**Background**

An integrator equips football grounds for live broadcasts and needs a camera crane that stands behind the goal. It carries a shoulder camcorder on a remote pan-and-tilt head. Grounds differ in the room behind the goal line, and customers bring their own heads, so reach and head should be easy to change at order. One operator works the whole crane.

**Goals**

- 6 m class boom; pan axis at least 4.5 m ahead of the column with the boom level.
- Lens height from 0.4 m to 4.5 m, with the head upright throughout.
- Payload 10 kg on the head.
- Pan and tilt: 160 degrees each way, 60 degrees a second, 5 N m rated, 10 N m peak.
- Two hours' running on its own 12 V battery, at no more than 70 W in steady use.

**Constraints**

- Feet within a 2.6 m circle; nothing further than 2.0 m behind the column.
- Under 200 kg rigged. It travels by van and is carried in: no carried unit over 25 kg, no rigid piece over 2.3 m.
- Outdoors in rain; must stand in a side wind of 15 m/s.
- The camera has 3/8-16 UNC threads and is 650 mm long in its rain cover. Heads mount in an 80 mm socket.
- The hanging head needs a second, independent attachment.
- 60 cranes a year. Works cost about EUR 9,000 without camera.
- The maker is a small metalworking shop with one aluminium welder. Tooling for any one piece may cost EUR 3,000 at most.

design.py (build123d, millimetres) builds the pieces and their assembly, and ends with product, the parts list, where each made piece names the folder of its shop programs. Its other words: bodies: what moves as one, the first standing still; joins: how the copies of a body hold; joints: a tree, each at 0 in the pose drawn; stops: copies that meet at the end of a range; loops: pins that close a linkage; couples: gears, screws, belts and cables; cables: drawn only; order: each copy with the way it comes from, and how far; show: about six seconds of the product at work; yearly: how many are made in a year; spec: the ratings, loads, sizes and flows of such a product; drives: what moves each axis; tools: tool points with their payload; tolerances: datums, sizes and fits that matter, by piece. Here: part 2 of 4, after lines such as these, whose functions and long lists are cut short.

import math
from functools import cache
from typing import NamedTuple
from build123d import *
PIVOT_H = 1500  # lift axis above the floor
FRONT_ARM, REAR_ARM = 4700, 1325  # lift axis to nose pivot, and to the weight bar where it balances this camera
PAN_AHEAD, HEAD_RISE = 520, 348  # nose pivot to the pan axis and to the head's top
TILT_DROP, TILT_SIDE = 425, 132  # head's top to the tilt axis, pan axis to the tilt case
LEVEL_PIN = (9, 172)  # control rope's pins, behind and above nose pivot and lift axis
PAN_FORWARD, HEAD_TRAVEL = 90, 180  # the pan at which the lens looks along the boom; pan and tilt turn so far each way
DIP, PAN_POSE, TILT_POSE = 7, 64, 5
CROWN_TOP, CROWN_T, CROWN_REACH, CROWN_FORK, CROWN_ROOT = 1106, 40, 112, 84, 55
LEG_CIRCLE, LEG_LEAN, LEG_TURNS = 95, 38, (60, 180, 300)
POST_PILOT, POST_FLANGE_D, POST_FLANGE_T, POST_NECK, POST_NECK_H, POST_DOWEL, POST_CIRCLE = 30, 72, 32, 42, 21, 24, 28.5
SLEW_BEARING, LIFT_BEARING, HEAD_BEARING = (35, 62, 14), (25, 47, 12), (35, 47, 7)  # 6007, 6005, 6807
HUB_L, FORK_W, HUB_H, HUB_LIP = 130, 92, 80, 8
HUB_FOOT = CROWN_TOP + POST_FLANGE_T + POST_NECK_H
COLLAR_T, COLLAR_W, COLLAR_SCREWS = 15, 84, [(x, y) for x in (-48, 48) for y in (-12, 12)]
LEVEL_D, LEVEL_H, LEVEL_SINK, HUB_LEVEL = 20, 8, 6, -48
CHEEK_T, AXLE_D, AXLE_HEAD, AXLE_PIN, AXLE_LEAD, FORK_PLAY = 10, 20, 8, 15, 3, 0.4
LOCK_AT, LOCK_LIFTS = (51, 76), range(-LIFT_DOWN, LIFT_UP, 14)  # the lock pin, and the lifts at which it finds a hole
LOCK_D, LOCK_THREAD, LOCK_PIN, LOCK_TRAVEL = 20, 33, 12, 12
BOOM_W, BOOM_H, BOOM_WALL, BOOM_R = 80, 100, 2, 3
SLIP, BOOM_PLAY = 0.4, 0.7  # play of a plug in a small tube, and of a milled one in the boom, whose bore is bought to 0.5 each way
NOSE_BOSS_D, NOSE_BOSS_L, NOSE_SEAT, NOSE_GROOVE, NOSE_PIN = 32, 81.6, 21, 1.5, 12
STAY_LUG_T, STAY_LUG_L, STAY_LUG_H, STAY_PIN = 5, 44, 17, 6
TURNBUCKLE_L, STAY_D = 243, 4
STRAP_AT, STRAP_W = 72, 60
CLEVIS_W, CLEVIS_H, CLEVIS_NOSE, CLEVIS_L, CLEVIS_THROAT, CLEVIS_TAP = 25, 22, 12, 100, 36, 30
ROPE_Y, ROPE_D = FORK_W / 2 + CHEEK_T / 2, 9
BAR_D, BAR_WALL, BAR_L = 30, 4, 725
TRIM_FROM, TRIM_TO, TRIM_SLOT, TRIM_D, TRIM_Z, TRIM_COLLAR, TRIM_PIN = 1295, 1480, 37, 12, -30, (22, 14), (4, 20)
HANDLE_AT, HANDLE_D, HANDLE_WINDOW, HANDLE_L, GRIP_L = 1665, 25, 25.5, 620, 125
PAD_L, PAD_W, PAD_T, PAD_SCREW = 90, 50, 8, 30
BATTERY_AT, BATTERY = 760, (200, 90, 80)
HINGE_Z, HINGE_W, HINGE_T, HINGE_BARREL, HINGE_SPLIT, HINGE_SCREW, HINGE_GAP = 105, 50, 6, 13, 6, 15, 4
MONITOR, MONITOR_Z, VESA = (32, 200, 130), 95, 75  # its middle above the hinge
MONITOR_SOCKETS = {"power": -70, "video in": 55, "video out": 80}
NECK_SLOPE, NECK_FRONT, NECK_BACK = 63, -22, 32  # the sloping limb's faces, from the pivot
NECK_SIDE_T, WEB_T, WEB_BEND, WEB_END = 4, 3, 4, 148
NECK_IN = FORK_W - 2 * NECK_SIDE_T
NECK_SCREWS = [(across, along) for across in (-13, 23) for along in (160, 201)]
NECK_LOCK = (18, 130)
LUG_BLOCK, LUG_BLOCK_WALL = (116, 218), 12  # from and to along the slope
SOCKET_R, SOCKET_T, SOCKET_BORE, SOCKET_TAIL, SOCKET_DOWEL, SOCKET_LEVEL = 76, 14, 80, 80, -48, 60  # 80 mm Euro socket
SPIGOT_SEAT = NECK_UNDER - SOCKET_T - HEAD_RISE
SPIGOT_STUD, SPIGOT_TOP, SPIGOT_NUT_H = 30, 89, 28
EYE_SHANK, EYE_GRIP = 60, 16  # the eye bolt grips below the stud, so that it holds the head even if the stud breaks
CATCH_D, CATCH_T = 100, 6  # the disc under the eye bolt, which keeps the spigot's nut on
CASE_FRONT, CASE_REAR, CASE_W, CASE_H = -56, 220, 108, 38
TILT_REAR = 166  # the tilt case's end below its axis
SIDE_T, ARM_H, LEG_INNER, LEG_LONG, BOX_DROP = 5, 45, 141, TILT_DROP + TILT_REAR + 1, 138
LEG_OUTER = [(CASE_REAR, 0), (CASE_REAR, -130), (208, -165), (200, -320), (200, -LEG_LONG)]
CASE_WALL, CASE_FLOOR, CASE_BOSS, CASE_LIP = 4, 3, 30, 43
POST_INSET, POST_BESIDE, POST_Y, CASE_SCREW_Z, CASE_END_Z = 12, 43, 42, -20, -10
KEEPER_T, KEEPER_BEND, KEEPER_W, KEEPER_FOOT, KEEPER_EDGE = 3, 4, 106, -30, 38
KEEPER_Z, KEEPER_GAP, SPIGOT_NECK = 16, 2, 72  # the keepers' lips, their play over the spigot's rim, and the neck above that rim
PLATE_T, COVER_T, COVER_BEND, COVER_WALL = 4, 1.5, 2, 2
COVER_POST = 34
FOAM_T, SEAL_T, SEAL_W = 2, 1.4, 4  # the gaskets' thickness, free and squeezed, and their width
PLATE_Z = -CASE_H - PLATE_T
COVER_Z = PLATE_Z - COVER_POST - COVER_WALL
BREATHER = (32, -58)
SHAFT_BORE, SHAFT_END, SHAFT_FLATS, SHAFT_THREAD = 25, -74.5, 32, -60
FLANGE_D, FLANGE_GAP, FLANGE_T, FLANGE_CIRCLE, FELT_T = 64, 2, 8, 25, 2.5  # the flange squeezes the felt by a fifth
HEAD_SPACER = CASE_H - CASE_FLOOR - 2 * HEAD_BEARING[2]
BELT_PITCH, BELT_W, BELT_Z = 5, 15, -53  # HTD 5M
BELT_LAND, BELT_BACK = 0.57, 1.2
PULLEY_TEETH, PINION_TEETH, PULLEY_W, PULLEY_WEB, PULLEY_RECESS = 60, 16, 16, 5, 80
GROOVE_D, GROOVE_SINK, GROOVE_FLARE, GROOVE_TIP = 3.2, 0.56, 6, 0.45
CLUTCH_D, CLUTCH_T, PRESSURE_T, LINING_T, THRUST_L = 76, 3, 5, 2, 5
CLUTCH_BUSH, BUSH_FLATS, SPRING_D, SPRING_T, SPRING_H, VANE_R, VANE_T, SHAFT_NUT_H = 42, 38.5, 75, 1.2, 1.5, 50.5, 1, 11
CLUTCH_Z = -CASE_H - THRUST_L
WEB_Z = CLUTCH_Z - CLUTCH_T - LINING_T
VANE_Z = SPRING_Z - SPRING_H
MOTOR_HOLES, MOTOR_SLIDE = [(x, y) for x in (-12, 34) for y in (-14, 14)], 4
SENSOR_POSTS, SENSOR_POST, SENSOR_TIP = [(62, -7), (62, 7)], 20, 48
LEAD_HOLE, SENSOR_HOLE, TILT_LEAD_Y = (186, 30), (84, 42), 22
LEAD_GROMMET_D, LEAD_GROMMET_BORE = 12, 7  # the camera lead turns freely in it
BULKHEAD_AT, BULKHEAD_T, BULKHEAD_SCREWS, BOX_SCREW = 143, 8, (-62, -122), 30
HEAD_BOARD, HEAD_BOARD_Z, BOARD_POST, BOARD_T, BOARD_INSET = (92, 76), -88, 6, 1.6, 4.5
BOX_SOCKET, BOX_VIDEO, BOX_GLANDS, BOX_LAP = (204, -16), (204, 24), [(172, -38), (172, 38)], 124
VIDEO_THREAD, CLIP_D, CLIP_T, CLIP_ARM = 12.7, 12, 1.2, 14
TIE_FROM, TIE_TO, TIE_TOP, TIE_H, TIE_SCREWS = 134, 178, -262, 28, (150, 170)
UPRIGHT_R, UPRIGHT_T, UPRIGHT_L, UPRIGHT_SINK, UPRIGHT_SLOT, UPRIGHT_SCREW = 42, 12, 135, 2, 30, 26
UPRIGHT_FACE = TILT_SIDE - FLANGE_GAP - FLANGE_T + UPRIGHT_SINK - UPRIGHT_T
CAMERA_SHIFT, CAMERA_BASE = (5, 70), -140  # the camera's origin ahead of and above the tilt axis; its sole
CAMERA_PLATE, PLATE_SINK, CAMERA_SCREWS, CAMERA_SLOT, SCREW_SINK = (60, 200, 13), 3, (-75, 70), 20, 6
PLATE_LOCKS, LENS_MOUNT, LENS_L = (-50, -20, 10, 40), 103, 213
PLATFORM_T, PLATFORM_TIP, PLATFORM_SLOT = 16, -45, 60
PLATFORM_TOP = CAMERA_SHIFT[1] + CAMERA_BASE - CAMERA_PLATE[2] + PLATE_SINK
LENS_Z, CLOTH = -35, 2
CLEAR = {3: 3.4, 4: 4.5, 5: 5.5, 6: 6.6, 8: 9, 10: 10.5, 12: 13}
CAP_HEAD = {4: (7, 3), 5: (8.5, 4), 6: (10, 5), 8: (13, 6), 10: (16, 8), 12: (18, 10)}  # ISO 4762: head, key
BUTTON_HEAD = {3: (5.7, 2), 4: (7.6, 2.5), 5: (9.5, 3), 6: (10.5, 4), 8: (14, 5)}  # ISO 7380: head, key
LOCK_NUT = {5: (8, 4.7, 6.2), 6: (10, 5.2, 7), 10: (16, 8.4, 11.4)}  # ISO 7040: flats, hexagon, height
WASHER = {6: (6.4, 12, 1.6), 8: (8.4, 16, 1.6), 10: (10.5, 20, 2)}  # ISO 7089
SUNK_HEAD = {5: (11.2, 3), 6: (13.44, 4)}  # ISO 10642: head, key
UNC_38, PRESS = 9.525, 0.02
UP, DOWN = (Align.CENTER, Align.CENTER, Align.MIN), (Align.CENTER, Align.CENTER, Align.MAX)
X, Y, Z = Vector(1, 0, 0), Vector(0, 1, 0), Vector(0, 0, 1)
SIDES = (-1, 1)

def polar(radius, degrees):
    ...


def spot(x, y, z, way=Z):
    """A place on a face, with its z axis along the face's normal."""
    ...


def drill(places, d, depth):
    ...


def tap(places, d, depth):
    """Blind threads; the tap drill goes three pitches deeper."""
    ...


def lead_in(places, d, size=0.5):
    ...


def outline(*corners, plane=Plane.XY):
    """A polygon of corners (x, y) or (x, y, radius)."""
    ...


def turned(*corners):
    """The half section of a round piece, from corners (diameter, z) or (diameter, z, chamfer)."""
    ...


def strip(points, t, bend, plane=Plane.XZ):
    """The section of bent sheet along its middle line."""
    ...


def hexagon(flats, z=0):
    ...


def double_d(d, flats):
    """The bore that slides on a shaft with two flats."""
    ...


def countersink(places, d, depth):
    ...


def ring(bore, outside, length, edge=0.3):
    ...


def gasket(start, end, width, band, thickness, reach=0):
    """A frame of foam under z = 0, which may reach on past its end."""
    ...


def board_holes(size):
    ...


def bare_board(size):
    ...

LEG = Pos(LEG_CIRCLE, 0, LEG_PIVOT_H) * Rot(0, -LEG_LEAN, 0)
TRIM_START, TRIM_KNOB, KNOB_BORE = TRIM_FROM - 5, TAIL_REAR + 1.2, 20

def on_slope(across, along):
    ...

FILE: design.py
def make_lug_block():
    """Closes the gooseneck's lower end and takes the squeeze of the star screw."""
    width, length = NECK_IN - SLIP, LUG_BLOCK[1] - LUG_BLOCK[0]
    with BuildPart() as part:
        with BuildSketch(Plane.YZ.offset(NECK_FRONT + WEB_T + SLIP)):
            with Locations((0, sum(LUG_BLOCK) / 2)):
                RectangleRounded(width, length, 3)
                RectangleRounded(width - 2 * LUG_BLOCK_WALL, length - 12, 7.5, mode=Mode.SUBTRACT)
        extrude(amount=NECK_BACK - NECK_FRONT - 2 * (WEB_T + SLIP))
        drill([spot(across, width / 2, along, Y) for across, along in NECK_SCREWS], 5, width)
        drill([spot(NECK_LOCK[0], width / 2, NECK_LOCK[1], Y)], 8.5, width)
    return part.part


def make_level_lug():
    """The four far neck screws hold it to the lug block, so that the nose stays level whatever is done to the star screw."""
    (x, z), top = LEVEL_PIN, NECK_SCREWS[-1][1] + 9
    with BuildPart() as part:
        extrude(outline((-17, -17, 14), (19, -17, 14), (10, 55, 60), (18, 117, 15), (x - 6, z - 21, 6), (x + 13, z - 7, 8), (x + 11, z + 12, 10),
                        (*on_slope(NECK_BACK + 1, 188), 3), (*on_slope(NECK_BACK, top), 6), (*on_slope(NECK_FRONT, top), 6), (*on_slope(NECK_FRONT, 110), 30)), CHEEK_T)
        for d, places in ((NOSE_PIN + 0.1, [(0, 0)]), (8.1, [LEVEL_PIN]), (8, [on_slope(*NECK_LOCK)]), (CLEAR[5], [on_slope(*place) for place in NECK_SCREWS])):
            drill([spot(*place, CHEEK_T) for place in places], d, CHEEK_T)
    return part.part


NOSE_GRIP = FORK_W + CHEEK_T


def make_nose_pin():
    d, end = NOSE_PIN - 0.04, -NOSE_GRIP - 16
    with BuildPart() as part:
        revolve(turned((0, 6), (24, 6, 2), (24, 0, 0.3), (d, 0), (d, 0.1 - NOSE_GRIP, 0.3), (7.8, 0.1 - NOSE_GRIP), (7.8, -1.9 - NOSE_GRIP), (10, -1.9 - NOSE_GRIP), (10, end, 1), (0, end)), Axis.Z)
        with Locations((0, 0, 6)):
            Box(24, 3.5, 2.5, align=DOWN, mode=Mode.SUBTRACT)
    return part.part


def bolt_circle(z, way=Z):
    return [spot(*polar(FLANGE_CIRCLE, 30 + 60 * k), z, way) for k in range(6)]


SPIGOT_SCREW_Z = SPIGOT_SEAT + SOCKET_T - 10


def make_spigot():
    """The head's mount, z from the head's top; its 80 mm pilot ends flush in the socket."""
    pilot, flush, recess, seat = SOCKET_BORE - 0.06, SPIGOT_SEAT + SOCKET_T - 0.3, FLANGE_GAP + FLANGE_T, SPIGOT_SEAT
    with BuildPart() as part:
        revolve(turned((0, recess), (FLANGE_D, recess), (FLANGE_D, FLANGE_GAP, 0.5), (92, FLANGE_GAP, 1), (92, KEEPER_Z - KEEPER_GAP, 0.5), (SPIGOT_NECK, KEEPER_Z - KEEPER_GAP), (SPIGOT_NECK, seat - 21), (92, seat - 21), (112, seat - 13), (146, seat - 13, 1), (146, seat - 5, 1),
                       (110, seat - 5), (110, seat, 0.5), (pilot, seat), (pilot, flush, 1), (SPIGOT_STUD, flush), (SPIGOT_STUD, SPIGOT_TOP, 1.2), (0, SPIGOT_TOP)), Axis.Z)
        screws = [Rot(0, 0, PAN_FORWARD) * place for place in bolt_circle(flush)]
        drill(screws, CLEAR[5], flush)
        drill(screws, 9.5, flush - SPIGOT_SCREW_Z)
        drill([spot(SOCKET_DOWEL, 0, seat)], 6 - PRESS, 10)
        tap([spot(0, 0, SPIGOT_TOP)], 8, EYE_SHANK - CATCH_T + 2)
        drill([spot(0, 0, SPIGOT_TOP)], CLEAR[8], EYE_SHANK - CATCH_T - EYE_GRIP)
    return part.part


def make_catch_disc():
    """Lies on the stud's top, 3 above the nut, and keeps the nut from coming off."""
    return ring(CLEAR[8], CATCH_D, CATCH_T, 0.5)


def make_spigot_nut():
    with BuildPart() as part:
        revolve(turned((SPIGOT_STUD + 2, 0), (88, 0, 0.5), (88, 6, 1), (52, 6), (52, 18), (62, 18), (62, SPIGOT_NUT_H, 1), (SPIGOT_STUD, SPIGOT_NUT_H, 1), (SPIGOT_STUD, 6), (SPIGOT_STUD + 2, 5)), Axis.Z)
        with Locations((0, 0, 12)):
            with PolarLocations(35, 6):
                Cylinder(6.5, SPIGOT_NUT_H, align=UP, mode=Mode.SUBTRACT)  # finger flutes
    return part.part


# ================================================================ pan and tilt drives: z = 0 is the case's outer face, the motor lies toward +x
PULLEY_R, PINION_R = [teeth * BELT_PITCH / (2 * math.pi) for teeth in (PULLEY_TEETH, PINION_TEETH)]
GROOVE_CIRCLE = PULLEY_R - BELT_LAND - GROOVE_SINK
TILT_LEAD = spot(CASE_FRONT, TILT_LEAD_Y, CASE_SCREW_Z, -X)


class Drive(NamedTuple):
    """What differs between the two; shaft, bearings, clutch, pulleys and motor are the same."""
    rear: float
    cover_end: float
    third_post: float
    belt_teeth: int
    centres: float
    motor_turn: float

    @property
    def posts(self):
        return CASE_FRONT + POST_INSET, POST_BESIDE, self.third_post, self.rear - POST_INSET

    @property
    def screws(self):
        return [(x, side * POST_Y) for x in self.posts for side in SIDES]

    @property
    def cover_screws(self):
        return [(x, y) for x, y in self.screws if x in (CASE_FRONT + POST_INSET, self.cover_end - POST_INSET)]

    @property
    def cover_middle(self):
        return (CASE_FRONT + self.cover_end) / 2

    @property
    def belt_lean(self):
        return math.asin((PULLEY_R - PINION_R) / self.centres)

    @property
    def belt_run(self):
        return self.centres * math.cos(self.belt_lean)

    @property
    def pulley_phase(self):
        return 90 - math.degrees(self.belt_lean)

    @property
    def pinion_phase(self):
        return self.pulley_phase + math.degrees(self.belt_run % BELT_PITCH / PINION_R)


PAN = Drive(rear=CASE_REAR, cover_end=LEG_INNER, third_post=LEG_INNER - POST_INSET, belt_teeth=80, centres=98.8, motor_turn=0)
TILT = Drive(rear=TILT_REAR, cover_end=TILT_REAR, third_post=110, belt_teeth=96, centres=140.6, motor_turn=180)  # the motor points back at the axis


def drive_case(drive):
    middle, length, depth = (CASE_FRONT + drive.rear) / 2, drive.rear - CASE_FRONT, CASE_H - CASE_FLOOR
    with BuildPart() as part:
        with BuildSketch():
            with Locations((middle, 0)):
                Rectangle(length, CASE_W)
        extrude(amount=-CASE_H)
        with BuildSketch(Plane.XY.offset(-CASE_H)) as pocket:
            with Locations((middle, 0)):
                Rectangle(length - 2 * CASE_WALL, CASE_W - 2 * CASE_WALL)
            with Locations(*[(x, y * CASE_W / 2 / POST_Y) for x, y in drive.screws]):
                Rectangle(16, 2 * (CASE_W / 2 - POST_Y + 7), mode=Mode.SUBTRACT)
            fillet(pocket.vertices(), 7)
            Circle(CASE_BOSS, mode=Mode.SUBTRACT)
        extrude(amount=depth, mode=Mode.SUBTRACT)
        drill([spot(0, 0, -CASE_H, -Z)], HEAD_BEARING[1], depth)
        drill([spot(0, 0, 0)], CASE_LIP, CASE_FLOOR)
        lead_in([spot(0, 0, -CASE_H, -Z)], HEAD_BEARING[1])
        tap([spot(x, y, -CASE_H, -Z) for x, y in drive.screws], 4, 9)
        tap([spot(x, side * CASE_W / 2, CASE_SCREW_Z, side * Y) for x in drive.posts for side in SIDES], 4, 9)
    return part.part


def make_pan_case():
    with BuildPart() as part:
        add(drive_case(PAN))
        tap([spot(CASE_REAR, side * POST_Y, CASE_END_Z, X) for side in SIDES], 3, 7)
    return part.part


def make_tilt_case():
    with BuildPart() as part:
        add(drive_case(TILT))
        drill([TILT_LEAD], 12, CASE_WALL + 1)  # M12 x 1.5 for the gland
    return part.part


def motor_plate(drive):
    """Closes the case, keeps the bearings in, and carries the motor in slots that tension the belt."""
    with BuildPart() as part:
        with BuildSketch():
            with Locations(((CASE_FRONT + drive.rear) / 2, 0)):
                RectangleRounded(drive.rear - CASE_FRONT - 0.6, CASE_W - 0.6, 2)
            Circle(CASE_LIP / 2, mode=Mode.SUBTRACT)
            with Locations(Pos(drive.centres - 1, 0) * Rot(0, 0, drive.motor_turn)):
                SlotCenterToCenter(MOTOR_SLIDE, 14, mode=Mode.SUBTRACT)
                with Locations(*MOTOR_HOLES):
                    SlotCenterToCenter(MOTOR_SLIDE, CLEAR[4], mode=Mode.SUBTRACT)
        extrude(amount=PLATE_T)
        for d, places in ((CLEAR[4], drive.screws), (3, SENSOR_POSTS), (10, [SENSOR_HOLE])):
            drill([spot(x, y, PLATE_T) for x, y in places], d, PLATE_T)
    return part.part


def make_pan_plate():
    with BuildPart() as part:
        add(motor_plate(PAN))
        drill([spot(*LEAD_HOLE, PLATE_T)], 12, PLATE_T)  # M12 x 1.5 for the gland
    return part.part


def make_tilt_plate():
    return motor_plate(TILT)


def belt_cover(drive):
    """Its standoffs stop it when the rim has squeezed the gasket."""
    length, width, high = drive.cover_end - CASE_FRONT, CASE_W - 0.6, COVER_WALL + COVER_POST - SEAL_T
    with BuildPart() as part:
        with BuildSketch():
            with Locations((drive.cover_middle, 0)):
                RectangleRounded(length, width, 3)
        extrude(amount=high)
        with BuildSketch(Plane.XY.offset(COVER_WALL)):
            with Locations((drive.cover_middle, 0)):
                RectangleRounded(length - 2 * COVER_WALL, width - 2 * COVER_WALL, 7.5)
        extrude(amount=high, mode=Mode.SUBTRACT)
        drill([spot(x, y, COVER_WALL) for x, y in drive.cover_screws], CLEAR[4], COVER_WALL)
        drill([spot(CASE_FRONT, BREATHER[0], BREATHER[1] - COVER_Z, -X)], 12.2, COVER_WALL)
    return part.part


def make_pan_cover():
    return belt_cover(PAN)


def make_tilt_cover():
    with BuildPart() as part:
        add(belt_cover(TILT))
        drill([spot(0, 0, COVER_WALL)], LEAD_GROMMET_D, COVER_WALL)
        drill([spot(TILT_REAR, 0, COVER_WALL + 2, X)], 3, COVER_WALL)  # drain for what comes in through the hollow shaft
    return part.part


def make_pan_gasket():
    """Reaches on over the bulkhead's top."""
    return gasket(CASE_FRONT, PAN.cover_end, CASE_W - 0.6, SEAL_W, FOAM_T, BULKHEAD_AT + BULKHEAD_T - PAN.cover_end)


def make_tilt_gasket():
    return gasket(CASE_FRONT, TILT.cover_end, CASE_W - 0.6, SEAL_W, FOAM_T)


def make_hollow_shaft():
    seat, face, flange = HEAD_BEARING[0], FLANGE_GAP + FLANGE_T, FLANGE_D - 0.06
    with BuildPart() as part:
        revolve(turned((SHAFT_BORE, face, 1), (flange, face, 0.5), (flange, FLANGE_GAP, 0.3), (CASE_LIP - 1, FLANGE_GAP), (CASE_LIP - 1, -2), (38.4, -2), (38.4, -CASE_FLOOR),
                       (seat, -CASE_FLOOR), (seat, SHAFT_END, 1), (SHAFT_BORE, SHAFT_END, 1)), Axis.Z)
        with Locations(*[(0, side * (SHAFT_FLATS / 2 + 5), CLUTCH_Z + 1) for side in SIDES]):
            Box(seat, 10, -SHAFT_END, align=DOWN, mode=Mode.SUBTRACT)
        drill(bolt_circle(face), 5, FLANGE_T)
    return part.part


def make_inner_spacer():
    return ring(HEAD_BEARING[0] + 0.1, 38.4, HEAD_SPACER, 0.2)


def make_outer_spacer():
    return ring(CASE_LIP, HEAD_BEARING[1] - 0.1, HEAD_SPACER, 0.2)


def make_thrust_collar():
    return ring(HEAD_BEARING[0] + 0.1, 38.4, THRUST_L, 0.2)


def make_clutch_disc():
    """The shaft nut clamps it solid between thrust collar and bush, so that it drives without play."""
    with BuildPart() as part:
        with BuildSketch():
            Circle(CLUTCH_D / 2)
            add(double_d(HEAD_BEARING[0], SHAFT_FLATS), mode=Mode.SUBTRACT)
        extrude(amount=CLUTCH_T)
    return part.part


def make_pressure_disc():
    """Follows the linings' wear on the flats of the bush."""
    with BuildPart() as part:
        with BuildSketch():
            Circle(CLUTCH_D / 2)
            add(double_d(CLUTCH_BUSH, BUSH_FLATS), mode=Mode.SUBTRACT)
        extrude(amount=PRESSURE_T)
    return part.part


BUSH_L, BUSH_FLAT_L = CLUTCH_Z - CLUTCH_T - VANE_Z, SPRING_H + PRESSURE_T + 3


def make_pulley_bush():
    """Its length sets the spring, and it carries the head's weight past the clutch to the shaft nut."""
    with BuildPart() as part:
        add(ring(HEAD_BEARING[0] + 0.05, CLUTCH_BUSH - 0.06, BUSH_L))
        with Locations(*[(0, side * (BUSH_FLATS / 2 + 5), 0) for side in SIDES]):
            Box(CLUTCH_BUSH, 10, BUSH_FLAT_L, align=UP, mode=Mode.SUBTRACT)
    return part.part


def pulley_teeth():
    """HTD 5M: round gaps, 2.16 deep, with flaring flanks and rounded tips."""
    rim, (x, y), (dx, dy) = PULLEY_R - BELT_LAND, polar(GROOVE_D / 2, 90 + GROOVE_FLARE), polar(2, GROOVE_FLARE)
    with BuildSketch() as gap:
        Circle(GROOVE_D / 2)
        Polygon((x, y), (x, -y), (x + dx, -y - dy), (x + dx, y + dy), align=None)
    with BuildSketch() as sketch:
        Circle(rim)
        with PolarLocations(GROOVE_CIRCLE, PULLEY_TEETH):
            add(gap.sketch, mode=Mode.SUBTRACT)
        fillet(sketch.vertices().filter_by(lambda v: math.hypot(v.X, v.Y) > rim - 0.01), GROOVE_TIP)
    return sketch.sketch


def make_pulley():
    """Wheel for the HTD 5M belt; z = 0 is the middle of its teeth."""
    web = WEB_Z - BELT_Z
    with BuildPart() as part:
        with BuildSketch():
            add(pulley_teeth())
            Circle(CLUTCH_BUSH / 2, mode=Mode.SUBTRACT)
        extrude(amount=PULLEY_W / 2, both=True)
        drill([spot(0, 0, PULLEY_W / 2)], PULLEY_RECESS, PULLEY_W / 2 - web)
        drill([spot(0, 0, -PULLEY_W / 2, -Z)], PULLEY_RECESS, PULLEY_W / 2 + web - PULLEY_WEB)
    return part.part


def make_home_vane():
    """Runs through the sensor's fork for half a turn: one edge is mid travel, and the other is both ends of it, whatever the clutch has slipped."""
    with BuildPart() as part:
        with BuildSketch():
            Circle(VANE_R)
            Rectangle(2 * VANE_R, 2 * VANE_R, align=(Align.CENTER, Align.MAX), mode=Mode.SUBTRACT)
            Circle(27)
            add(double_d(HEAD_BEARING[0], SHAFT_FLATS), mode=Mode.SUBTRACT)
        extrude(amount=VANE_T)
    return part.part


# ================================================================ head; x runs along its arm from the pan axis, y toward the lens, z up from its top
BULKHEAD_MIDDLE = BULKHEAD_AT + BULKHEAD_T / 2
SIDE_SCREWS = [*[(x, CASE_SCREW_Z) for x in PAN.posts], *[(TILT_SIDE - CASE_SCREW_Z, -TILT_DROP - x) for x in TILT.posts],
               *[(BULKHEAD_MIDDLE, z) for z in BULKHEAD_SCREWS], *[(x, TIE_TOP - TIE_H / 2) for x in TIE_SCREWS]]
CLIP_SCREW, BOX_BACK = SIDE_SCREWS[7], CASE_REAR + SEAL_T  # the lowest near screw holds the cable clip too
BOX_LINE = [(BOX_BACK + COVER_T / 2, 0), (BOX_BACK + COVER_T / 2, COVER_T / 2 - BOX_DROP), (LEG_INNER + 1, COVER_T / 2 - BOX_DROP)]
BOX_SCREWS = [*[spot(BOX_BACK + COVER_T, side * POST_Y, CASE_END_Z, X) for side in SIDES], *[spot(BULKHEAD_MIDDLE, side * BOX_SCREW, -BOX_DROP, -Z) for side in SIDES]]
BOARD_SEATS = [spot(BULKHEAD_AT + BULKHEAD_T, y, HEAD_BOARD_Z + z, X) for y, z in board_holes(HEAD_BOARD)]


def make_side_plate():
    with BuildPart() as part:
        extrude(outline((CASE_FRONT, 0, 2), (CASE_FRONT, -ARM_H, 2), (LEG_INNER, -ARM_H, 10), (LEG_INNER, -LEG_LONG, 8),
                        *[(*corner, radius) for corner, radius in zip(LEG_OUTER, (1, 30, 30, 100, 25))][::-1]), SIDE_T)
        drill([spot(x, y, SIDE_T) for x, y in SIDE_SCREWS], CLEAR[4], SIDE_T)
    return part.part


def make_head_keeper():
    """Reaches over the spigot's rim, and catches the head if the pan shaft, its nut or its screws fail."""
    face, lip, (first, second) = CASE_W / 2 + SIDE_T, KEEPER_Z + KEEPER_T / 2, PAN.posts[:2]
    middle = face + KEEPER_T / 2
    with BuildPart() as part:
        extrude(strip([(middle, KEEPER_FOOT), (middle, lip), (KEEPER_EDGE, lip)], KEEPER_T, KEEPER_BEND, Plane.YZ), KEEPER_W / 2, both=True)
        drill([spot(side * (second - first) / 2, face + KEEPER_T, CASE_SCREW_Z, Y) for side in SIDES], CLEAR[4], KEEPER_T)
    return part.part


def make_bulkhead():
    with BuildPart() as part:
        with Locations((BULKHEAD_MIDDLE, 0, COVER_T - BOX_DROP)):
            Box(BULKHEAD_T, CASE_W, BOX_DROP - COVER_T + PLATE_Z - SEAL_T, align=UP)
        tap([spot(BULKHEAD_MIDDLE, side * CASE_W / 2, z, side * Y) for z in BULKHEAD_SCREWS for side in SIDES], 4, 8)
        tap([spot(BULKHEAD_MIDDLE, side * BOX_SCREW, COVER_T - BOX_DROP, -Z) for side in SIDES], 3, 8)
        drill(BOARD_SEATS, 3, BULKHEAD_T)
    return part.part


def make_leg_tie():
    middle = (TIE_FROM + TIE_TO) / 2
    with BuildPart() as part:
        with BuildSketch(Plane.XY.offset(TIE_TOP)):
            with Locations((middle, 0)):
                RectangleRounded(TIE_TO - TIE_FROM, CASE_W, 2)
        extrude(amount=-TIE_H)
        with BuildSketch(Plane.XY.offset(TIE_TOP - CASE_FLOOR)):
            with Locations((middle, 0)):
                RectangleRounded(TIE_TO - TIE_FROM - 2 * CASE_WALL, CASE_W - 28, 7)
        extrude(amount=-TIE_H, mode=Mode.SUBTRACT)
        tap([spot(x, side * CASE_W / 2, TIE_TOP - TIE_H / 2, side * Y) for x in TIE_SCREWS for side in SIDES], 4, 9)
    return part.part


def make_box_cover():
    """Its back laps the side plates' edges; its floor lies between them, and drains at its sides."""
    with BuildPart() as part:
        extrude(strip(BOX_LINE, COVER_T, COVER_BEND), CASE_W / 2 - 0.3, both=True)
        with Locations((BOX_BACK + COVER_T / 2, 0, 0)):
            Box(COVER_T, CASE_W + 2 * SIDE_T, BOX_LAP, align=DOWN)
        drill(BOX_SCREWS, CLEAR[3], COVER_T)
        for d, places in ((16.2, [BOX_SOCKET]), (VIDEO_THREAD + 0.2, [BOX_VIDEO]), (12.2, BOX_GLANDS)):
            drill([spot(x, y, -BOX_DROP, -Z) for x, y in places], d, COVER_T)
    return part.part


def make_box_gasket():
    """Lies on the pan case's end and on the side plates' edges; y runs down from the head's top."""
    outer, inner, top = CASE_W / 2 + SIDE_T, CASE_W / 2, -2 * CASE_END_Z
    with BuildPart() as part:
        extrude(outline((-outer, 0), (outer, 0), (outer, BOX_LAP), (inner, BOX_LAP), (inner, top, 4), (-inner, top, 4), (-inner, BOX_LAP), (-outer, BOX_LAP)), -FOAM_T)
        drill([spot(side * POST_Y, -CASE_END_Z, 0) for side in SIDES], CLEAR[3], FOAM_T)
    return part.part


def make_head_board():
    return bare_board(HEAD_BOARD)


# ================================================================ cradle; y toward the lens and z up from the tilt axis
PLATFORM_MIDDLE = PLATFORM_TOP - PLATFORM_T / 2


def make_cradle_upright():
    """Its slots set the camera's height for balance."""
    with BuildPart() as part:
        with BuildSketch(Plane.YZ.offset(UPRIGHT_FACE)):
            add(outline((-UPRIGHT_R, -UPRIGHT_L, 8), (UPRIGHT_R, -UPRIGHT_L, 8), (UPRIGHT_R, 0), (-UPRIGHT_R, 0)))
            Circle(UPRIGHT_R)
            Circle(SHAFT_BORE / 2, mode=Mode.SUBTRACT)
            with PolarLocations(FLANGE_CIRCLE, 6):
                Circle(CLEAR[5] / 2, mode=Mode.SUBTRACT)
            with Locations((0, -85)):
                RectangleRounded(30, 70, 12, mode=Mode.SUBTRACT)
            with Locations(*[(side * UPRIGHT_SCREW, PLATFORM_MIDDLE - 8) for side in SIDES]):
                SlotCenterToCenter(UPRIGHT_SLOT, 7, rotation=90, mode=Mode.SUBTRACT)
        extrude(amount=UPRIGHT_T)
        drill([spot(UPRIGHT_FACE + UPRIGHT_T, 0, 0, X)], FLANGE_D, UPRIGHT_SINK)
    return part.part


def make_cradle_platform():
    """The camera plate slides fore and aft in its groove."""
    with BuildPart() as part:
        with BuildSketch(Plane.XY.offset(PLATFORM_TOP)):
            add(outline((PLATFORM_TIP, -UPRIGHT_R, 8), (UPRIGHT_FACE, -UPRIGHT_R), (UPRIGHT_FACE, UPRIGHT_R), (PLATFORM_TIP, UPRIGHT_R, 8)))
            with Locations((66, 0)):
                RectangleRounded(46, 48, 12, mode=Mode.SUBTRACT)
            SlotCenterToCenter(PLATFORM_SLOT, 7, rotation=90, mode=Mode.SUBTRACT)
        extrude(amount=-PLATFORM_T)
        with Locations((0, 0, PLATFORM_TOP)):
            Box(CAMERA_PLATE[0] + 0.2, 2 * UPRIGHT_R, PLATE_SINK, align=DOWN, mode=Mode.SUBTRACT)
        tap([spot(UPRIGHT_FACE, side * UPRIGHT_SCREW, PLATFORM_MIDDLE, X) for side in SIDES], 6, 16)
    return part.part


def make_camera_plate():
    """Drawn from the camera's origin. With any two neighbours of its four threads it slides 45 each way; a camera may swing on a radius of 345."""
    under, (rear, front) = CAMERA_BASE - CAMERA_PLATE[2], CAMERA_SCREWS
    with BuildPart() as part:
        with BuildSketch(Plane.XY.offset(under)):
            RectangleRounded(*CAMERA_PLATE[:2], 6)
        extrude(amount=CAMERA_PLATE[2])
        for d, depth in ((10, CAMERA_PLATE[2]), (20, SCREW_SINK)):  # 3/8-16 UNC camera screws, which stand 5 proud as in ISO 1222
            with BuildSketch(Plane.XY.offset(under)):
                with Locations((0, front)):
                    Circle(d / 2)
                with Locations((0, rear)):
                    SlotCenterToCenter(CAMERA_SLOT, d, rotation=90)
            extrude(amount=depth, mode=Mode.SUBTRACT)
        drill([spot(0, y, CAMERA_BASE) for y in PLATE_LOCKS], 6, CAMERA_PLATE[2])
    return part.part


# ================================================================ standard parts
@cache
def make_cap_screw(d, length):
    head, key = CAP_HEAD[d]
    with BuildPart() as part:
        revolve(turned((0, -length), (d, -length, 0.1 * d), (d, 0), (head, 0), (head, d, 0.08 * d), (0, d)), Axis.Z)
        extrude(hexagon(key, d), -0.55 * d, mode=Mode.SUBTRACT)
    return part.part


@cache
def make_button_screw(d, length):
    head, key = BUTTON_HEAD[d]
    high = 0.55 * d
    with BuildPart() as part:
        revolve(turned((0, -length), (d, -length, 0.1 * d), (d, 0), (head, 0), (head, 0.15 * high), (0.88 * head, 0.45 * high), (0.68 * head, 0.76 * high), (0.44 * head, high), (0, high)), Axis.Z)
        extrude(hexagon(key, high), -0.6 * high, mode=Mode.SUBTRACT)
    return part.part


@cache
def make_sunk_screw(d, length):
    head, key = SUNK_HEAD[d]
    with BuildPart() as part:
        revolve(turned((0, -length), (d, -length, 0.1 * d), (d, (d - head) / 2), (head, 0), (0, 0)), Axis.Z)
        extrude(hexagon(key), -0.4 * d, mode=Mode.SUBTRACT)
    return part.part


def make_shoulder_screw(length):
    with BuildPart() as part:
        revolve(turned((0, -length - 11), (6, -length - 11, 0.6), (6, -length), (7.98, -length), (7.98, 0), (13, 0), (13, 5.5, 0.6), (0, 5.5)), Axis.Z)
        extrude(hexagon(4, 5.5), -3, mode=Mode.SUBTRACT)
    return part.part


def make_camera_screw():
    with BuildPart() as part:
        revolve(turned((0, -12), (UNC_38, -12, 0.8), (UNC_38, 0), (18, 0), (18, 5, 1), (0, 5)), Axis.Z)
        extrude(hexagon(5, 5), -3, mode=Mode.SUBTRACT)
    return part.part


def make_set_screw():
    with BuildPart() as part:
        revolve(turned((0, -5), (4, -5, 0.5), (4, 0), (0, 0)), Axis.Z)
        extrude(hexagon(2), -2, mode=Mode.SUBTRACT)
    return part.part


@cache
def make_nut(d, flats, high):
    with BuildPart() as part:
        extrude(hexagon(flats), high)
        Hole(d / 2)
    return part.part


@cache
def make_lock_nut(d):
    flats, high, top = LOCK_NUT[d]
    with BuildPart() as part:
        extrude(hexagon(flats), high)
        Cylinder(0.46 * flats, top, align=UP)
        Hole(d / 2)
    return part.part


@cache
def make_washer(d):
    return ring(*WASHER[d], 0)


@cache
def make_dowel(d, length):
    with BuildPart() as part:
        revolve(turned((0, 0), (d, 0, 0.1 * d), (d, length, 0.1 * d), (0, length)), Axis.Z)
    return part.part


@cache
def make_standoff(d, length, stud):
    with BuildPart() as part:
        extrude(hexagon({3: 5.5, 4: 7}[d]), length)
        Cylinder(d / 2, stud, align=DOWN)
        drill([spot(0, 0, length)], d, min(length - 1, 9))
    return part.part


@cache
def make_bearing_ring(size, inner):
    bore, outside, width = size
    between = bore + 0.32 * (outside - bore)
    return ring(bore, between, width) if inner else ring(between + 0.2, outside, width)


def make_flanged_bush():
    with BuildPart() as part:
        revolve(turned((NOSE_PIN, 1), (20, 1), (20, 0), (NOSE_PIN + 2, 0), (NOSE_PIN + 2, -11, 0.4), (NOSE_PIN, -11)), Axis.Z)
    return part.part


def star_knob(size):
    high, hub = 0.66 * size, 0.32 * size + 2
    with BuildPart() as part:
        with BuildSketch(Plane.XY.offset(high / 2)) as star:
            Circle(size / 2)
            with PolarLocations(0.56 * size, 7):
                Circle(0.15 * size, mode=Mode.SUBTRACT)
            fillet(star.vertices(), 0.06 * size)
        extrude(amount=high / 2)
        chamfer(part.faces().sort_by(Axis.Z)[-1].edges(), 0.03 * size)
        Cylinder(hub / 2, high / 2, align=UP)
    return part.part


@cache
def make_star_screw(size, d, stud):
    with BuildPart() as part:
        add(star_knob(size))
        revolve(turned((0, -stud), (d, -stud, 0.1 * d), (d, 0), (0, 0)), Axis.Z)
    return part.part


def make_trim_knob():
    with BuildPart() as part:
        add(star_knob(63))
        drill([spot(0, 0, 0, -Z)], TRIM_D + 0.04, KNOB_BORE + 1)
        drill([spot(0, 15, KNOB_BORE / 2, Y)], TRIM_PIN[0], 30)
    return part.part


def make_lock_body():
    with BuildPart() as part:
        revolve(turned((0, -LOCK_THREAD), (LOCK_D, -LOCK_THREAD, 0.9), (LOCK_D, 0), (0, 0)), Axis.Z)
        extrude(hexagon(22), 10)
        Hole(LOCK_PIN / 2 + 0.03)
    return part.part


def make_lock_pin():
    """Drawn as it stands out; its knob then lies on the body."""
    tip = -LOCK_THREAD - LOCK_TRAVEL
    with BuildPart() as part:
        revolve(turned((0, tip), (LOCK_PIN, tip, 1), (LOCK_PIN, 10), (20, 10), (20, 18), (33, 28), (33, 36), (20, 42), (0, 42)), Axis.Z)
    return part.part


def hinge_leaf(side, start, end):
    """Its back lies on z = 0, and its barrel reaches from start to end along the pin."""
    inner, r = HINGE_BARREL / 2 + 0.3, HINGE_BARREL / 2
    with BuildPart() as part:
        extrude(outline((side * inner, -HINGE_W / 2), (side * HINGE_W / 2, -HINGE_W / 2, 3), (side * HINGE_W / 2, HINGE_W / 2, 3), (side * inner, HINGE_W / 2)), HINGE_T)
        extrude(outline((0, start), (side * inner, start), (side * inner, end), (0, end)), HINGE_T)
        with Locations(spot(0, start, r, Y)):
            Cylinder(r, end - start, align=UP)
        countersink([spot(side * HINGE_SCREW, y, HINGE_T) for y in (-HINGE_SCREW, HINGE_SCREW)], 5, HINGE_T)
    return part.part


def make_fixed_leaf():
    with BuildPart() as part:
        add(hinge_leaf(-1, -HINGE_W / 2, HINGE_SPLIT))
        with Locations(spot(0, HINGE_SPLIT, HINGE_BARREL / 2, Y)):
            Cylinder(3, HINGE_W / 2 - HINGE_SPLIT, align=UP)
        with Locations(spot(0, HINGE_W / 2, HINGE_BARREL / 2, Y)):  # the pin's head
            Cylinder(4.5, 2, align=DOWN)
    return part.part


def make_moving_leaf():
    with BuildPart() as part:
        add(hinge_leaf(1, HINGE_SPLIT + 0.2, HINGE_W / 2))
        drill([spot(0, HINGE_W / 2, HINGE_BARREL / 2, Y)], 6.04, HINGE_W / 2)
        drill([spot(0, HINGE_W / 2, HINGE_BARREL / 2, Y)], 9.2, 2.1)
    return part.part


def make_cable_clip():
    """Closed; the cables run along y, and the screw stands on the z axis."""
    centre = (-CLIP_ARM, CLIP_D / 2 + CLIP_T)
    with BuildPart() as part:
        with BuildSketch(Plane.XZ):
            add(outline((-CLIP_ARM, 0), (5, 0), (5, 2 * CLIP_T), (-CLIP_ARM, 2 * CLIP_T)))
            with Locations(centre):
                Circle(CLIP_D / 2 + CLIP_T)
                Circle(CLIP_D / 2, mode=Mode.SUBTRACT)
        extrude(amount=5, both=True)
        drill([spot(0, 0, 2 * CLIP_T)], 4.4, 2 * CLIP_T)
    return part.part

@cache
def make_clamping_lever(stud):
    with BuildPart() as part:
        for x, z, wide, high in ((0, 22, 6.8, 5.5), (24, 27, 6, 4.6), (51, 38, 7, 4.8), (78, 43, 7.5, 4.4)):
            with BuildSketch(Plane((x, 0, z), x_dir=Y, z_dir=X)):
                Ellipse(wide, high)
        loft()
        revolve(turned((0, -stud), (8, -stud, 0.8), (8, 0), (16, 0), (16, 8), (22, 8), (19, 31, 2), (0, 31)), Axis.Z)
    return part.part


def make_levelling_foot():
    with BuildPart() as part:
        revolve(turned((0, 0), (80, 0), (80, 6), (34, 17), (26, 22), (16, 22), (16, 115, 1.5), (0, 115)), Axis.Z)
        extrude(hexagon(24, 26), 9)
    return part.part


def make_bubble_level():
    with BuildPart() as part:
        revolve(turned((0, 0), (LEVEL_D, 0, 0.4), (LEVEL_D, LEVEL_H, 0.5), (LEVEL_D - 4, LEVEL_H), (LEVEL_D - 4, LEVEL_H - 0.6), (0, LEVEL_H - 0.6)), Axis.Z)
    return part.part


def make_eye_bolt():
    with BuildPart() as part:
        revolve(turned((0, -EYE_SHANK), (8, -EYE_SHANK, 0.8), (8, 0), (20, 0), (20, 2.7), (5, 6), (0, 6)), Axis.Z)
        with Locations((0, 0, 18)):
            Torus(14, 4, rotation=(90, 0, 0))
    return part.part


HOOK_SMALL, HOOK_BIG, HOOK_LONG, HOOK_WIRE, HOOK_GATE = 8, 12, 44, 5.6, (10, 38)


def make_snap_hook():
    """Its gate lies on the x axis."""
    lean = 2 * math.degrees(math.atan2(HOOK_BIG - HOOK_SMALL, HOOK_LONG))
    with BuildPart() as part:
        with BuildLine(Plane.XZ):
            Line((HOOK_GATE[1], 0), (HOOK_LONG, 0))
            wide = CenterArc((HOOK_LONG, HOOK_BIG), HOOK_BIG, -90, 180 + lean)
            narrow = CenterArc((0, HOOK_SMALL), HOOK_SMALL, 90 + lean, 180 - lean)
            Line(wide @ 1, narrow @ 0)
            Line((0, 0), (HOOK_GATE[0], 0))
        with BuildSketch(Plane.YZ.offset(HOOK_GATE[1])):
            Circle(HOOK_WIRE / 2)
        sweep()
    return part.part


def make_snap_hook_gate():
    with BuildPart() as part:
        with Locations(spot(HOOK_GATE[0], 0, 0, X)):
            Cylinder(HOOK_WIRE / 2, HOOK_GATE[1] - HOOK_GATE[0], align=UP)
    return part.part


def rigging_jaw(x, way):
    """A fork whose pin, at x, screws into its lower ear; it opens against the way."""
    with Locations((x + 10 * way, 0, 0)):
        Box(36, 14, 17)
    with Locations((x, 0, 0)):
        Box(42, 14, STAY_LUG_T + 0.4, mode=Mode.SUBTRACT)
    drill([spot(x, 0, 8.5)], STAY_PIN, 17)
    drill([spot(x, 0, 8.5)], STAY_PIN + 0.2, 8)


def make_turnbuckle():
    end = TURNBUCKLE_L
    with BuildPart() as part:
        revolve(outline((26, 0), (26, 4), (58, 4), (58, 7), (66, 7), (66, 6), (82, 8.5), (178, 8.5), (194, 6), (194, 7), (202, 7), (202, 4), (end - 26, 4), (end - 26, 0)), Axis.X)
        rigging_jaw(0, 1)
        rigging_jaw(end, -1)
    return part.part


def make_stay(length):
    """Wire rope from a solid thimble at x = 0 to a swaged fork."""
    rope = STAY_D / 2
    with BuildPart() as part:
        with BuildSketch():
            add(outline((-10, -7, 6), (44, -14, 14), (70, -4), (70, 4), (44, 14, 14), (-10, 7, 6)))
            add(outline((12, -4, 3), (44, -8.5, 8), (60, -2, 1), (60, 2, 1), (44, 8.5, 8), (12, 4, 3)), mode=Mode.SUBTRACT)
            Circle(STAY_PIN / 2 + 0.1, mode=Mode.SUBTRACT)
        extrude(amount=STAY_LUG_T / 2, both=True)
        revolve(outline((66, 0), (66, 5.5), (150, 5.5), (162, rope), (length - 85, rope), (length - 78, 4.5), (length - 26, 4.5), (length - 26, 0)), Axis.X)
        rigging_jaw(length, -1)
    return part.part


def make_control_rope():
    """Sheathed rope with a swivelling stud at each end: turning a stud in its clevis trims the nose by 2 degrees each way."""
    half = FRONT_ARM / 2
    end = [(CLEVIS_L - 18, 0), (CLEVIS_L - 18, 4), (CLEVIS_L + 18, 4), (CLEVIS_L + 24, 7), (CLEVIS_L + 62, 7), (CLEVIS_L + 70, 3), (CLEVIS_L + 90, 3), (CLEVIS_L + 90, ROPE_D / 2)]
    with BuildPart() as part:
        revolve(outline(*[(x - half, r) for x, r in end], *[(half - x, r) for x, r in end[::-1]]), Axis.X)
    return part.part


def make_loom_strap():
    wide, high = BOOM_W / 2, BOOM_H / 2
    with BuildPart() as part:
        for t, mode in ((1.5, Mode.ADD), (0, Mode.SUBTRACT)):
            extrude(outline((-wide - t, -high - t, BOOM_R + t), (wide + t, -high - t, BOOM_R + t), (wide + t, high + t + 0.5, BOOM_R + t), (0, high + t + 10, 40), (-wide - t, high + t + 0.5, BOOM_R + t), plane=Plane.YZ),
                    STRAP_W / 2, both=True, mode=mode)
    return part.part


def make_bar_plug():
    bore = BAR_D - 2 * BAR_WALL + 0.08
    with BuildPart() as part:
        revolve(turned((0, 4), (BAR_D - 0.2, 4, 1.5), (BAR_D - 0.2, 0), (bore, 0), (bore, -12, 1), (bore - 4, -12), (bore - 4, 0), (0, 0)), Axis.Z)
    return part.part


def make_hand_grip():
    with BuildPart() as part:
        revolve(turned((0, 0), (HANDLE_D - 0.8, 0), (HANDLE_D - 0.8, -GRIP_L), (40, -GRIP_L), (40, 4 - GRIP_L), (32, 8 - GRIP_L), (35, -GRIP_L / 2), (32, 4, 3), (0, 4)), Axis.Z)
    return part.part


def make_battery():
    length, width, high = BATTERY
    with BuildPart() as part:
        with Locations((PAD_SCREW + 12, 0, 0)):
            Box(length - 60, width, high, align=(Align.MIN, Align.CENTER, Align.MIN))
        fillet(part.edges(), 5)
        with Locations((10, 0, 0)):
            Box(PAD_L + 20, PAD_W, 4, align=UP)
        drill([spot(side * PAD_SCREW, 0, 4) for side in SIDES], CLEAR[6], 4)
    return part.part


def make_monitor():
    with BuildPart() as part:
        Box(*MONITOR, align=(Align.MIN, Align.CENTER, Align.CENTER))
        fillet(part.edges().filter_by(Axis.X), 8)
        with Locations((MONITOR[0], 0, 6)):
            Box(3, MONITOR[1] - 26, MONITOR[2] - 34, mode=Mode.SUBTRACT)
        drill([spot(0, i * VESA / 2, j * VESA / 2, -X) for i in SIDES for j in SIDES], 4, 8)
        with Locations(*[(MONITOR[0] / 2, y, -MONITOR[2] / 2) for y in MONITOR_SOCKETS.values()]):
            Cylinder(4.8, 8, align=DOWN)
    return part.part


def panel_device(*head):
    """A unit for a 22.3 mm panel hole, with this outline above the panel."""
    with BuildPart() as part:
        revolve(turned((0, -32), (19, -32), (19, -14), (22, -14), (22, 0), (29.5, 0), *head), Axis.Z)
    return part.part


def make_joystick():
    return panel_device((29.5, 6), (14, 22), (8, 24), (8, 40), (20, 46), (26, 62), (22, 72, 3), (0, 72))


def make_zoom_lever():
    return panel_device((29.5, 6), (10, 16), (7, 18), (12, 44, 2), (0, 44))


def make_stop_button():
    return panel_device((29.5, 11), (18, 11), (18, 20), (40, 24), (40, 34), (28, 39), (0, 39))


def make_push_switch():
    return panel_device((29.5, 9, 1), (21, 9), (21, 13, 1), (0, 13))


def make_control_knob():
    return panel_device((29.5, 5, 1), (22, 5), (20, 24, 2), (0, 24))


def make_gland():
    with BuildPart() as part:
        revolve(turned((0, -8), (12, -8), (12, 5.5), (16.7, 5.5), (16.7, 16), (12, 22), (0, 22)), Axis.Z)
        extrude(hexagon(15), 3.5)
        Hole(3.5)
    return part.part


def make_breather():
    with BuildPart() as part:
        revolve(turned((0, -6), (12, -6), (12, 0), (19, 0), (19, 6, 1.5), (0, 6)), Axis.Z)
    return part.part


def make_grommet(hole, panel, bore):
    with BuildPart() as part:
        revolve(turned((bore, -2), (hole + 3, -2, 0.8), (hole + 3, 0), (hole, 0), (hole, panel), (hole + 1.4, panel), (hole - 0.6, panel + 2), (bore, panel + 2)), Axis.Z)
    return part.part


def make_head_socket():
    with BuildPart() as part:
        revolve(turned((0, -5), (12, -5), (12, 4), (20, 4, 0.5), (20, 0), (16, 0), (16, -15), (8, -15), (8, -19), (0, -19)), Axis.Z)
    return part.part


def make_video_socket():
    with BuildPart() as part:
        revolve(turned((0, 14), (9.6, 14), (9.6, 3), (17, 3, 0.5), (17, 0), (VIDEO_THREAD, 0), (VIDEO_THREAD, -8), (8, -8), (8, -16), (0, -16)), Axis.Z)
    return part.part


def make_head_plug():
    with BuildPart() as part:
        revolve(turned((0, -8.5), (12, -8.5), (12, 0), (20, 0, 0.5), (20, 6), (18, 6), (18, 36), (11, 46), (0, 46)), Axis.Z)
    return part.part


MOTOR_H, MOTOR_TAIL = 33, 106


def make_drive_motor():
    """The mounting face lies on z = 0 and the shaft points down."""
    with BuildPart() as part:
        with BuildSketch():
            with Locations((11, 0)):
                RectangleRounded(58, 40, 3)
        extrude(amount=MOTOR_H)
        Cylinder(6.5, 1, align=DOWN)
        with Locations(spot(40, 0, MOTOR_H / 2, X)):
            Cylinder(15.75, 52, align=UP)
            Cylinder(14, MOTOR_TAIL - 40, align=UP)  # encoder
        drill([spot(x, y, 0, -Z) for x, y in MOTOR_HOLES], 4, 7)
        drill([spot(0, 0, -1, -Z)], 8.1, MOTOR_H - 3)
    return part.part


def make_motor_shaft():
    with BuildPart() as part:
        revolve(turned((0, -32), (8, -32, 0.4), (8, MOTOR_H - 4), (0, MOTOR_H - 4)), Axis.Z)
        with Locations((7, 0, -20)):
            Box(8, 8, 12, align=DOWN, mode=Mode.SUBTRACT)
    return part.part


PINION_SCREW = -14


def make_pinion():
    """z = 0 is the middle of its teeth, and its hub points down."""
    with BuildPart() as part:
        with BuildSketch():
            Circle(PINION_R - BELT_LAND)
            with PolarLocations(PINION_R - BELT_LAND - GROOVE_SINK, PINION_TEETH):
                Circle(GROOVE_D / 2, mode=Mode.SUBTRACT)
        extrude(amount=8.5, both=True)
        with Locations((0, 0, 9.25), (0, 0, -9.25)):
            Cylinder(14, 1.5)
        with Locations((0, 0, -10)):
            Cylinder(8.5, 8, align=DOWN)
        Hole(4)
        drill([spot(8.5, 0, PINION_SCREW, X)], 4, 6)
    return part.part


def on_belt(drive, along, out):
    """The point so far round the belt, clockwise from the large pulley's top, and so far outside its pitch line."""
    straight, wrap, start = drive.belt_run, PINION_R * (math.pi - 2 * drive.belt_lean), math.pi / 2 - drive.belt_lean
    if along < straight:
        centre, radius, angle, run = 0, PULLEY_R, start, along
    elif along < 2 * straight + wrap:
        turn = min(along - straight, wrap)
        centre, radius, angle, run = drive.centres, PINION_R, start - turn / PINION_R, along - straight - turn
    else:
        centre, radius, angle, run = 0, PULLEY_R, start + (drive.belt_teeth * BELT_PITCH - along) / PULLEY_R, 0
    return centre + (radius + out) * math.cos(angle) + run * math.sin(angle), (radius + out) * math.sin(angle) - run * math.cos(angle)


def make_belt(drive):
    tooth, length = [(-1.5, 0), (-1.4, 1.1), (-0.6, 1.9), (0.6, 1.9), (1.4, 1.1), (1.5, 0)], drive.belt_teeth * BELT_PITCH
    inside = [on_belt(drive, (k * BELT_PITCH + u) % length, 0.05 - BELT_LAND - deep) for k in range(drive.belt_teeth) for u, deep in tooth]
    (x1, y1), (x2, y2) = on_belt(drive, 0, BELT_BACK), on_belt(drive, drive.belt_run, BELT_BACK)
    with BuildPart() as part:
        with BuildSketch():
            with BuildLine():
                Line((x1, y1), (x2, y2))
                ThreePointArc((x2, y2), (drive.centres + PINION_R + BELT_BACK, 0), (x2, -y2))
                Line((x2, -y2), (x1, -y1))
                ThreePointArc((x1, -y1), (-PULLEY_R - BELT_BACK, 0), (x1, y1))
            make_face()
            Polygon(*inside[::-1], align=None, mode=Mode.SUBTRACT)
        extrude(amount=BELT_W / 2, both=True)
    return part.part


def make_disc_spring():
    with BuildPart() as part:
        revolve(turned((SPRING_D, 0), (SPRING_D, -SPRING_T), (CLUTCH_BUSH + 0.2, -SPRING_H), (CLUTCH_BUSH + 0.2, SPRING_T - SPRING_H)), Axis.Z)
    return part.part


def make_shaft_nut():
    with BuildPart() as part:
        revolve(turned((35, 0), (52, 0, 0.5), (52, -8), (46, -8), (46, -SHAFT_NUT_H, 1), (35, -SHAFT_NUT_H)), Axis.Z)
        with PolarLocations(26, 4, 45):
            Box(4, 5, 8, align=DOWN, mode=Mode.SUBTRACT)
    return part.part


def make_home_sensor():
    x = SENSOR_POSTS[0][0]
    with BuildPart() as part:
        with Locations((x, 0, 0)):
            Box(12, 22, 2, align=DOWN)
        with Locations((SENSOR_TIP, 0, 0)):  # the fork, whose beam crosses its slot just inside the tips
            Box(x - SENSOR_TIP - 5, 6, 9, align=(Align.MIN, Align.CENTER, Align.CENTER))
            Box(5, 6, 3, align=(Align.MIN, Align.CENTER, Align.CENTER), mode=Mode.SUBTRACT)
        drill([spot(*place, 0) for place in SENSOR_POSTS], 3.2, 2)
    return part.part


# ================================================================ camera, lens and rain cover; y toward the lens and z up from the camera's origin
FINDER_LINE = (Vector(-108, 78, 52), Vector(-124, -36, 10))
MIC = (42, 92)


def make_camera():  # under its cover
    lens = zoom_lens()
    with BuildPart() as part:
        extrude(outline((LENS_MOUNT, CAMERA_BASE, 6), (LENS_MOUNT, 40, 10), (-190, 40, 10), (-190, 25), (-225, 25, 8), (-225, -100, 8), (-120, -100, 15), (-100, CAMERA_BASE, 6), plane=Plane.YZ), 54, both=True)
        with BuildSketch(Plane.YZ):  # carrying handle
            add(outline((70, 35), (70, 100, 10), (-125, 100, 25), (-175, 35)))
            add(outline((35, 40), (35, 76, 10), (-110, 76, 15), (-135, 40)), mode=Mode.SUBTRACT)
        extrude(amount=15, both=True)
        with Locations((-36, 78, 60)):  # viewfinder
            Box(150, 30, 36)
        with Locations((-64, FINDER_ROWS[-1][0] - CLOTH, 58)):
            Box(84, 20, 30, align=(Align.CENTER, Align.MAX, Align.CENTER))
        eye = FINDER_LINE[1] - FINDER_LINE[0]
        revolve(turned((0, -12), (46, -12), (46, eye.length - 26), (74, eye.length - 8), (74, eye.length + 4), (62, eye.length + 4), (40, eye.length - 14), (0, eye.length - 14))
                .moved(spot(*FINDER_LINE[0], eye)), Axis(FINDER_LINE[0], eye))
        with Locations(spot(MIC[0], 70, MIC[1], Y)):  # microphone
            Cylinder(11, 180, align=UP)
        with Locations((MIC[0] - 7, 80, 80)):
            Box(10, 16, 14)
        drill([spot(0, y, CAMERA_BASE, -Z) for y in CAMERA_SCREWS], UNC_38, 7)
        add(Pos(0, LENS_MOUNT, LENS_Z) * Rot(-90, 0, 0) * lens)
    return part.part


def zoom_lens():
    """z runs against the light's way, from the mount; the hood is rectangular."""
    with BuildPart() as part:
        revolve(turned((0, -8), (48, -8), (48, 0), (66, 0), (66, 20), (76, 24), (76, 85), (84, 89), (84, LENS_L - 62), (0, LENS_L - 62)), Axis.Z)
        with BuildSketch(Plane.XY.offset(LENS_L - 64)):
            RectangleRounded(120, 104, 10)
        extrude(amount=64)
        with BuildSketch(Plane.XY.offset(LENS_L - 52)):
            RectangleRounded(114, 98, 7)
        extrude(amount=60, mode=Mode.SUBTRACT)
        with Locations((44, 8, 28)):  # zoom, focus and iris servos
            Box(26, 44, 44)
    return part.part


# rows along y: left, right, bottom and top of the cloth, and how square it hangs
COVER_ROWS = [(-318, -14, 12, -330, 47, 3.6), (-300, -36, 29, -330, 62, 3.8), (-278, -60, 52, -330, 75, 4), (-252, -73, 67, -330, 86, 4.4), (-212, -74, 72, -330, 96, 4.2),
              (-170, -80, 74, -330, 106, 4), (-120, -77, 74, -330, 115, 4), (-70, -84, 76, -330, 123, 4), (-20, -77, 76, -330, 113, 4), (30, -85, 78, -330, 114, 4),
              (75, -84, 78, -330, 114, 4), (106, -74, 74, -330, 104, 4), (126, -56, 66, -330, 70, 3.4)]
LENS_ROWS = [(90, -66, 76, -128, 42, 3), (130, -64, 72, -122, 34, 3), (165, -58, 64, -110, 24, 2.6), (200, -54, 54, -94, 20, 2.2), (228, -52, 52, -88, 17, 2), (252, -45, 45, -80, 10, 2)]
FINDER_ROWS = [(-24, -166, -78, -30, 58, 2), (5, -162, -70, -26, 72, 2.2), (35, -156, -50, -22, 90, 2.4), (65, -150, -20, -14, 104, 2.8), (92, -144, 10, 0, 104, 3), (110, -130, 10, 16, 94, 3)]
MIC_ROWS = [(66, 4, 56, 36, 94, 2), (104, 9, 64, 50, 109, 2), (145, 18, 62, 64, 112, 2), (185, 24, 60, 73, 110, 2), (228, 28, 56, 78, 106, 2)]
COVER_LEAN = 0.05  # the body's rows lean back
SEAM_W, SEAM_H, ZIP_W, ZIP_TOP = 6, 1.5, 10, 30
HEM = [(200, -135), (92, -135), (64, -172), (-20, -158), (-113, -144), (-252, -117), (-272, -150), (-292, -186), (-360, -130)]


def eased(rows, count):
    """Rows at even steps along y, on a spline through each column."""
    curves = [Edge.make_spline([Vector(row[0], row[i]) for row in rows], parameters=[row[0] for row in rows]).geom_adaptor() for i in range(1, 6)]
    steps = [rows[0][0] + (rows[-1][0] - rows[0][0]) * k / (count - 1) for k in range(count)]
    return [(y, *[curve.Value(y).Y() for curve in curves]) for y in steps]


def drape(rows, inset, start, end, lean, count=22):
    """Cloth lofted through rows that lean back; an inset gives the room inside, whose ends lie so much further along y."""
    rows, wires = eased(rows, count), []
    for k, (y, left, right, low, high, full) in enumerate(rows):
        before, after = rows[max(k - 1, 0)], rows[min(k + 1, len(rows) - 1)]
        wall = inset * math.hypot(1, max(abs(after[i] - before[i]) for i in (1, 2, 4)) / (after[0] - before[0]))
        y += bool(inset) * (start if k == 0 else end if k == len(rows) - 1 else 0)
        bulge = lambda v: math.copysign(abs(v) ** (2 / full), v)
        fine = [((left + right) / 2 + ((right - left) / 2 - wall) * bulge(x), (low + high) / 2 + ((high - low) / 2 - wall) * bulge(z)) for x, z in (polar(1, 3 * n - 52) for n in range(120))]
        loop = Edge.make_spline([Vector(x, y - lean * z, z) for x, z in fine], periodic=True)
        wires.append(Wire([Edge.make_spline([loop @ ((n + half) % 40 / 40) for n in range(21)], [loop % (half / 40), loop % ((20 - half) / 40)], parameters=list(range(21))) for half in (0, 20)]))
    return Solid.make_loft(wires)


def make_rain_cover():
    parts = ((COVER_ROWS, CLOTH, -CLOTH, COVER_LEAN), (LENS_ROWS, -1, 1, 0), (FINDER_ROWS, -1, -CLOTH, 0))
    with BuildPart() as part:
        for rows, *ends in parts:
            add(drape(rows, 0, *ends))
        add(drape(MIC_ROWS, 0, 0, 0, 0))
        for (y, *size), lean in ((COVER_ROWS[7], COVER_LEAN), (LENS_ROWS[-2], 0)):  # seams over the shoulder and at the lens sleeve's cuff
            add(drape([(y + side * SEAM_W / 2, *size) for side in SIDES], -SEAM_H, 0, 0, lean, 2))
        zip_edge = lambda z, out: (COVER_ROWS[0][0] - COVER_LEAN * z - out, z)
        extrude(outline(zip_edge(ZIP_TOP, -1), zip_edge(ZIP_TOP, SEAM_H), zip_edge(-250, SEAM_H), zip_edge(-250, -1), plane=Plane.YZ), ZIP_W / 2, both=True)  # zip down the tail
        for rows, *ends in parts:
            add(drape(rows, CLOTH, *ends), mode=Mode.SUBTRACT)
        drill([spot(MIC[0], MIC_ROWS[-1][0] + 1, MIC[1], Y)], 22.2, 165)
        extrude(outline(*HEM, (HEM[-1][0], -400), (HEM[0][0], -400), plane=Plane.YZ), 200, both=True, mode=Mode.SUBTRACT)
        with Locations((80, 0, -200)):  # open round the cradle
            Box(80, 110, 130, mode=Mode.SUBTRACT)
        drill([spot(90, -CAMERA_SHIFT[0], -CAMERA_SHIFT[1], X)], 24, 24)  # eyelet of the camera lead
    return part.part


# ================================================================ where things stand
def across(x, y, z):
    """For a plate drawn in its own x and y, or a round piece: its z runs toward -y from this point."""
    return Pos(x, y, z) * Rot(90, 0, 0)


def at(frame, *point):
    return (frame * Pos(*point)).position


def way(frame, direction):
    return at(frame, direction) - frame.position


FLOOR = Location()
LEGS = [Rot(0, 0, turn) * LEG for turn in LEG_TURNS]
SPREADERS = [Rot(0, 0, turn) for turn in LEG_TURNS]
SLEW_DISC, COLLAR = Pos(0, 0, CROWN_TOP + POST_FLANGE_T), Pos(0, 0, HUB_FOOT - COLLAR_T)
SUPPORT = Pos(0, 0, PIVOT_H)
LOCK = SUPPORT * across(LOCK_AT[0], -FORK_W / 2 - LOCK_THREAD, LOCK_AT[1])
BOOM = SUPPORT * Rot(0, -DIP, 0)
NOSE = Pos(at(BOOM, -FRONT_ARM, 0, 0))
ROPE = Pos(LEVEL_PIN[0], ROPE_Y, LEVEL_PIN[1]) * BOOM * Pos(-FRONT_ARM / 2, 0, 0)
CLEVISES = [ROPE * Rot(0, turn, 0) * across(-FRONT_ARM / 2, 0, 0) for turn in (0, 180)]
MOUNT = NOSE * Pos(-PAN_AHEAD, 0, HEAD_RISE)
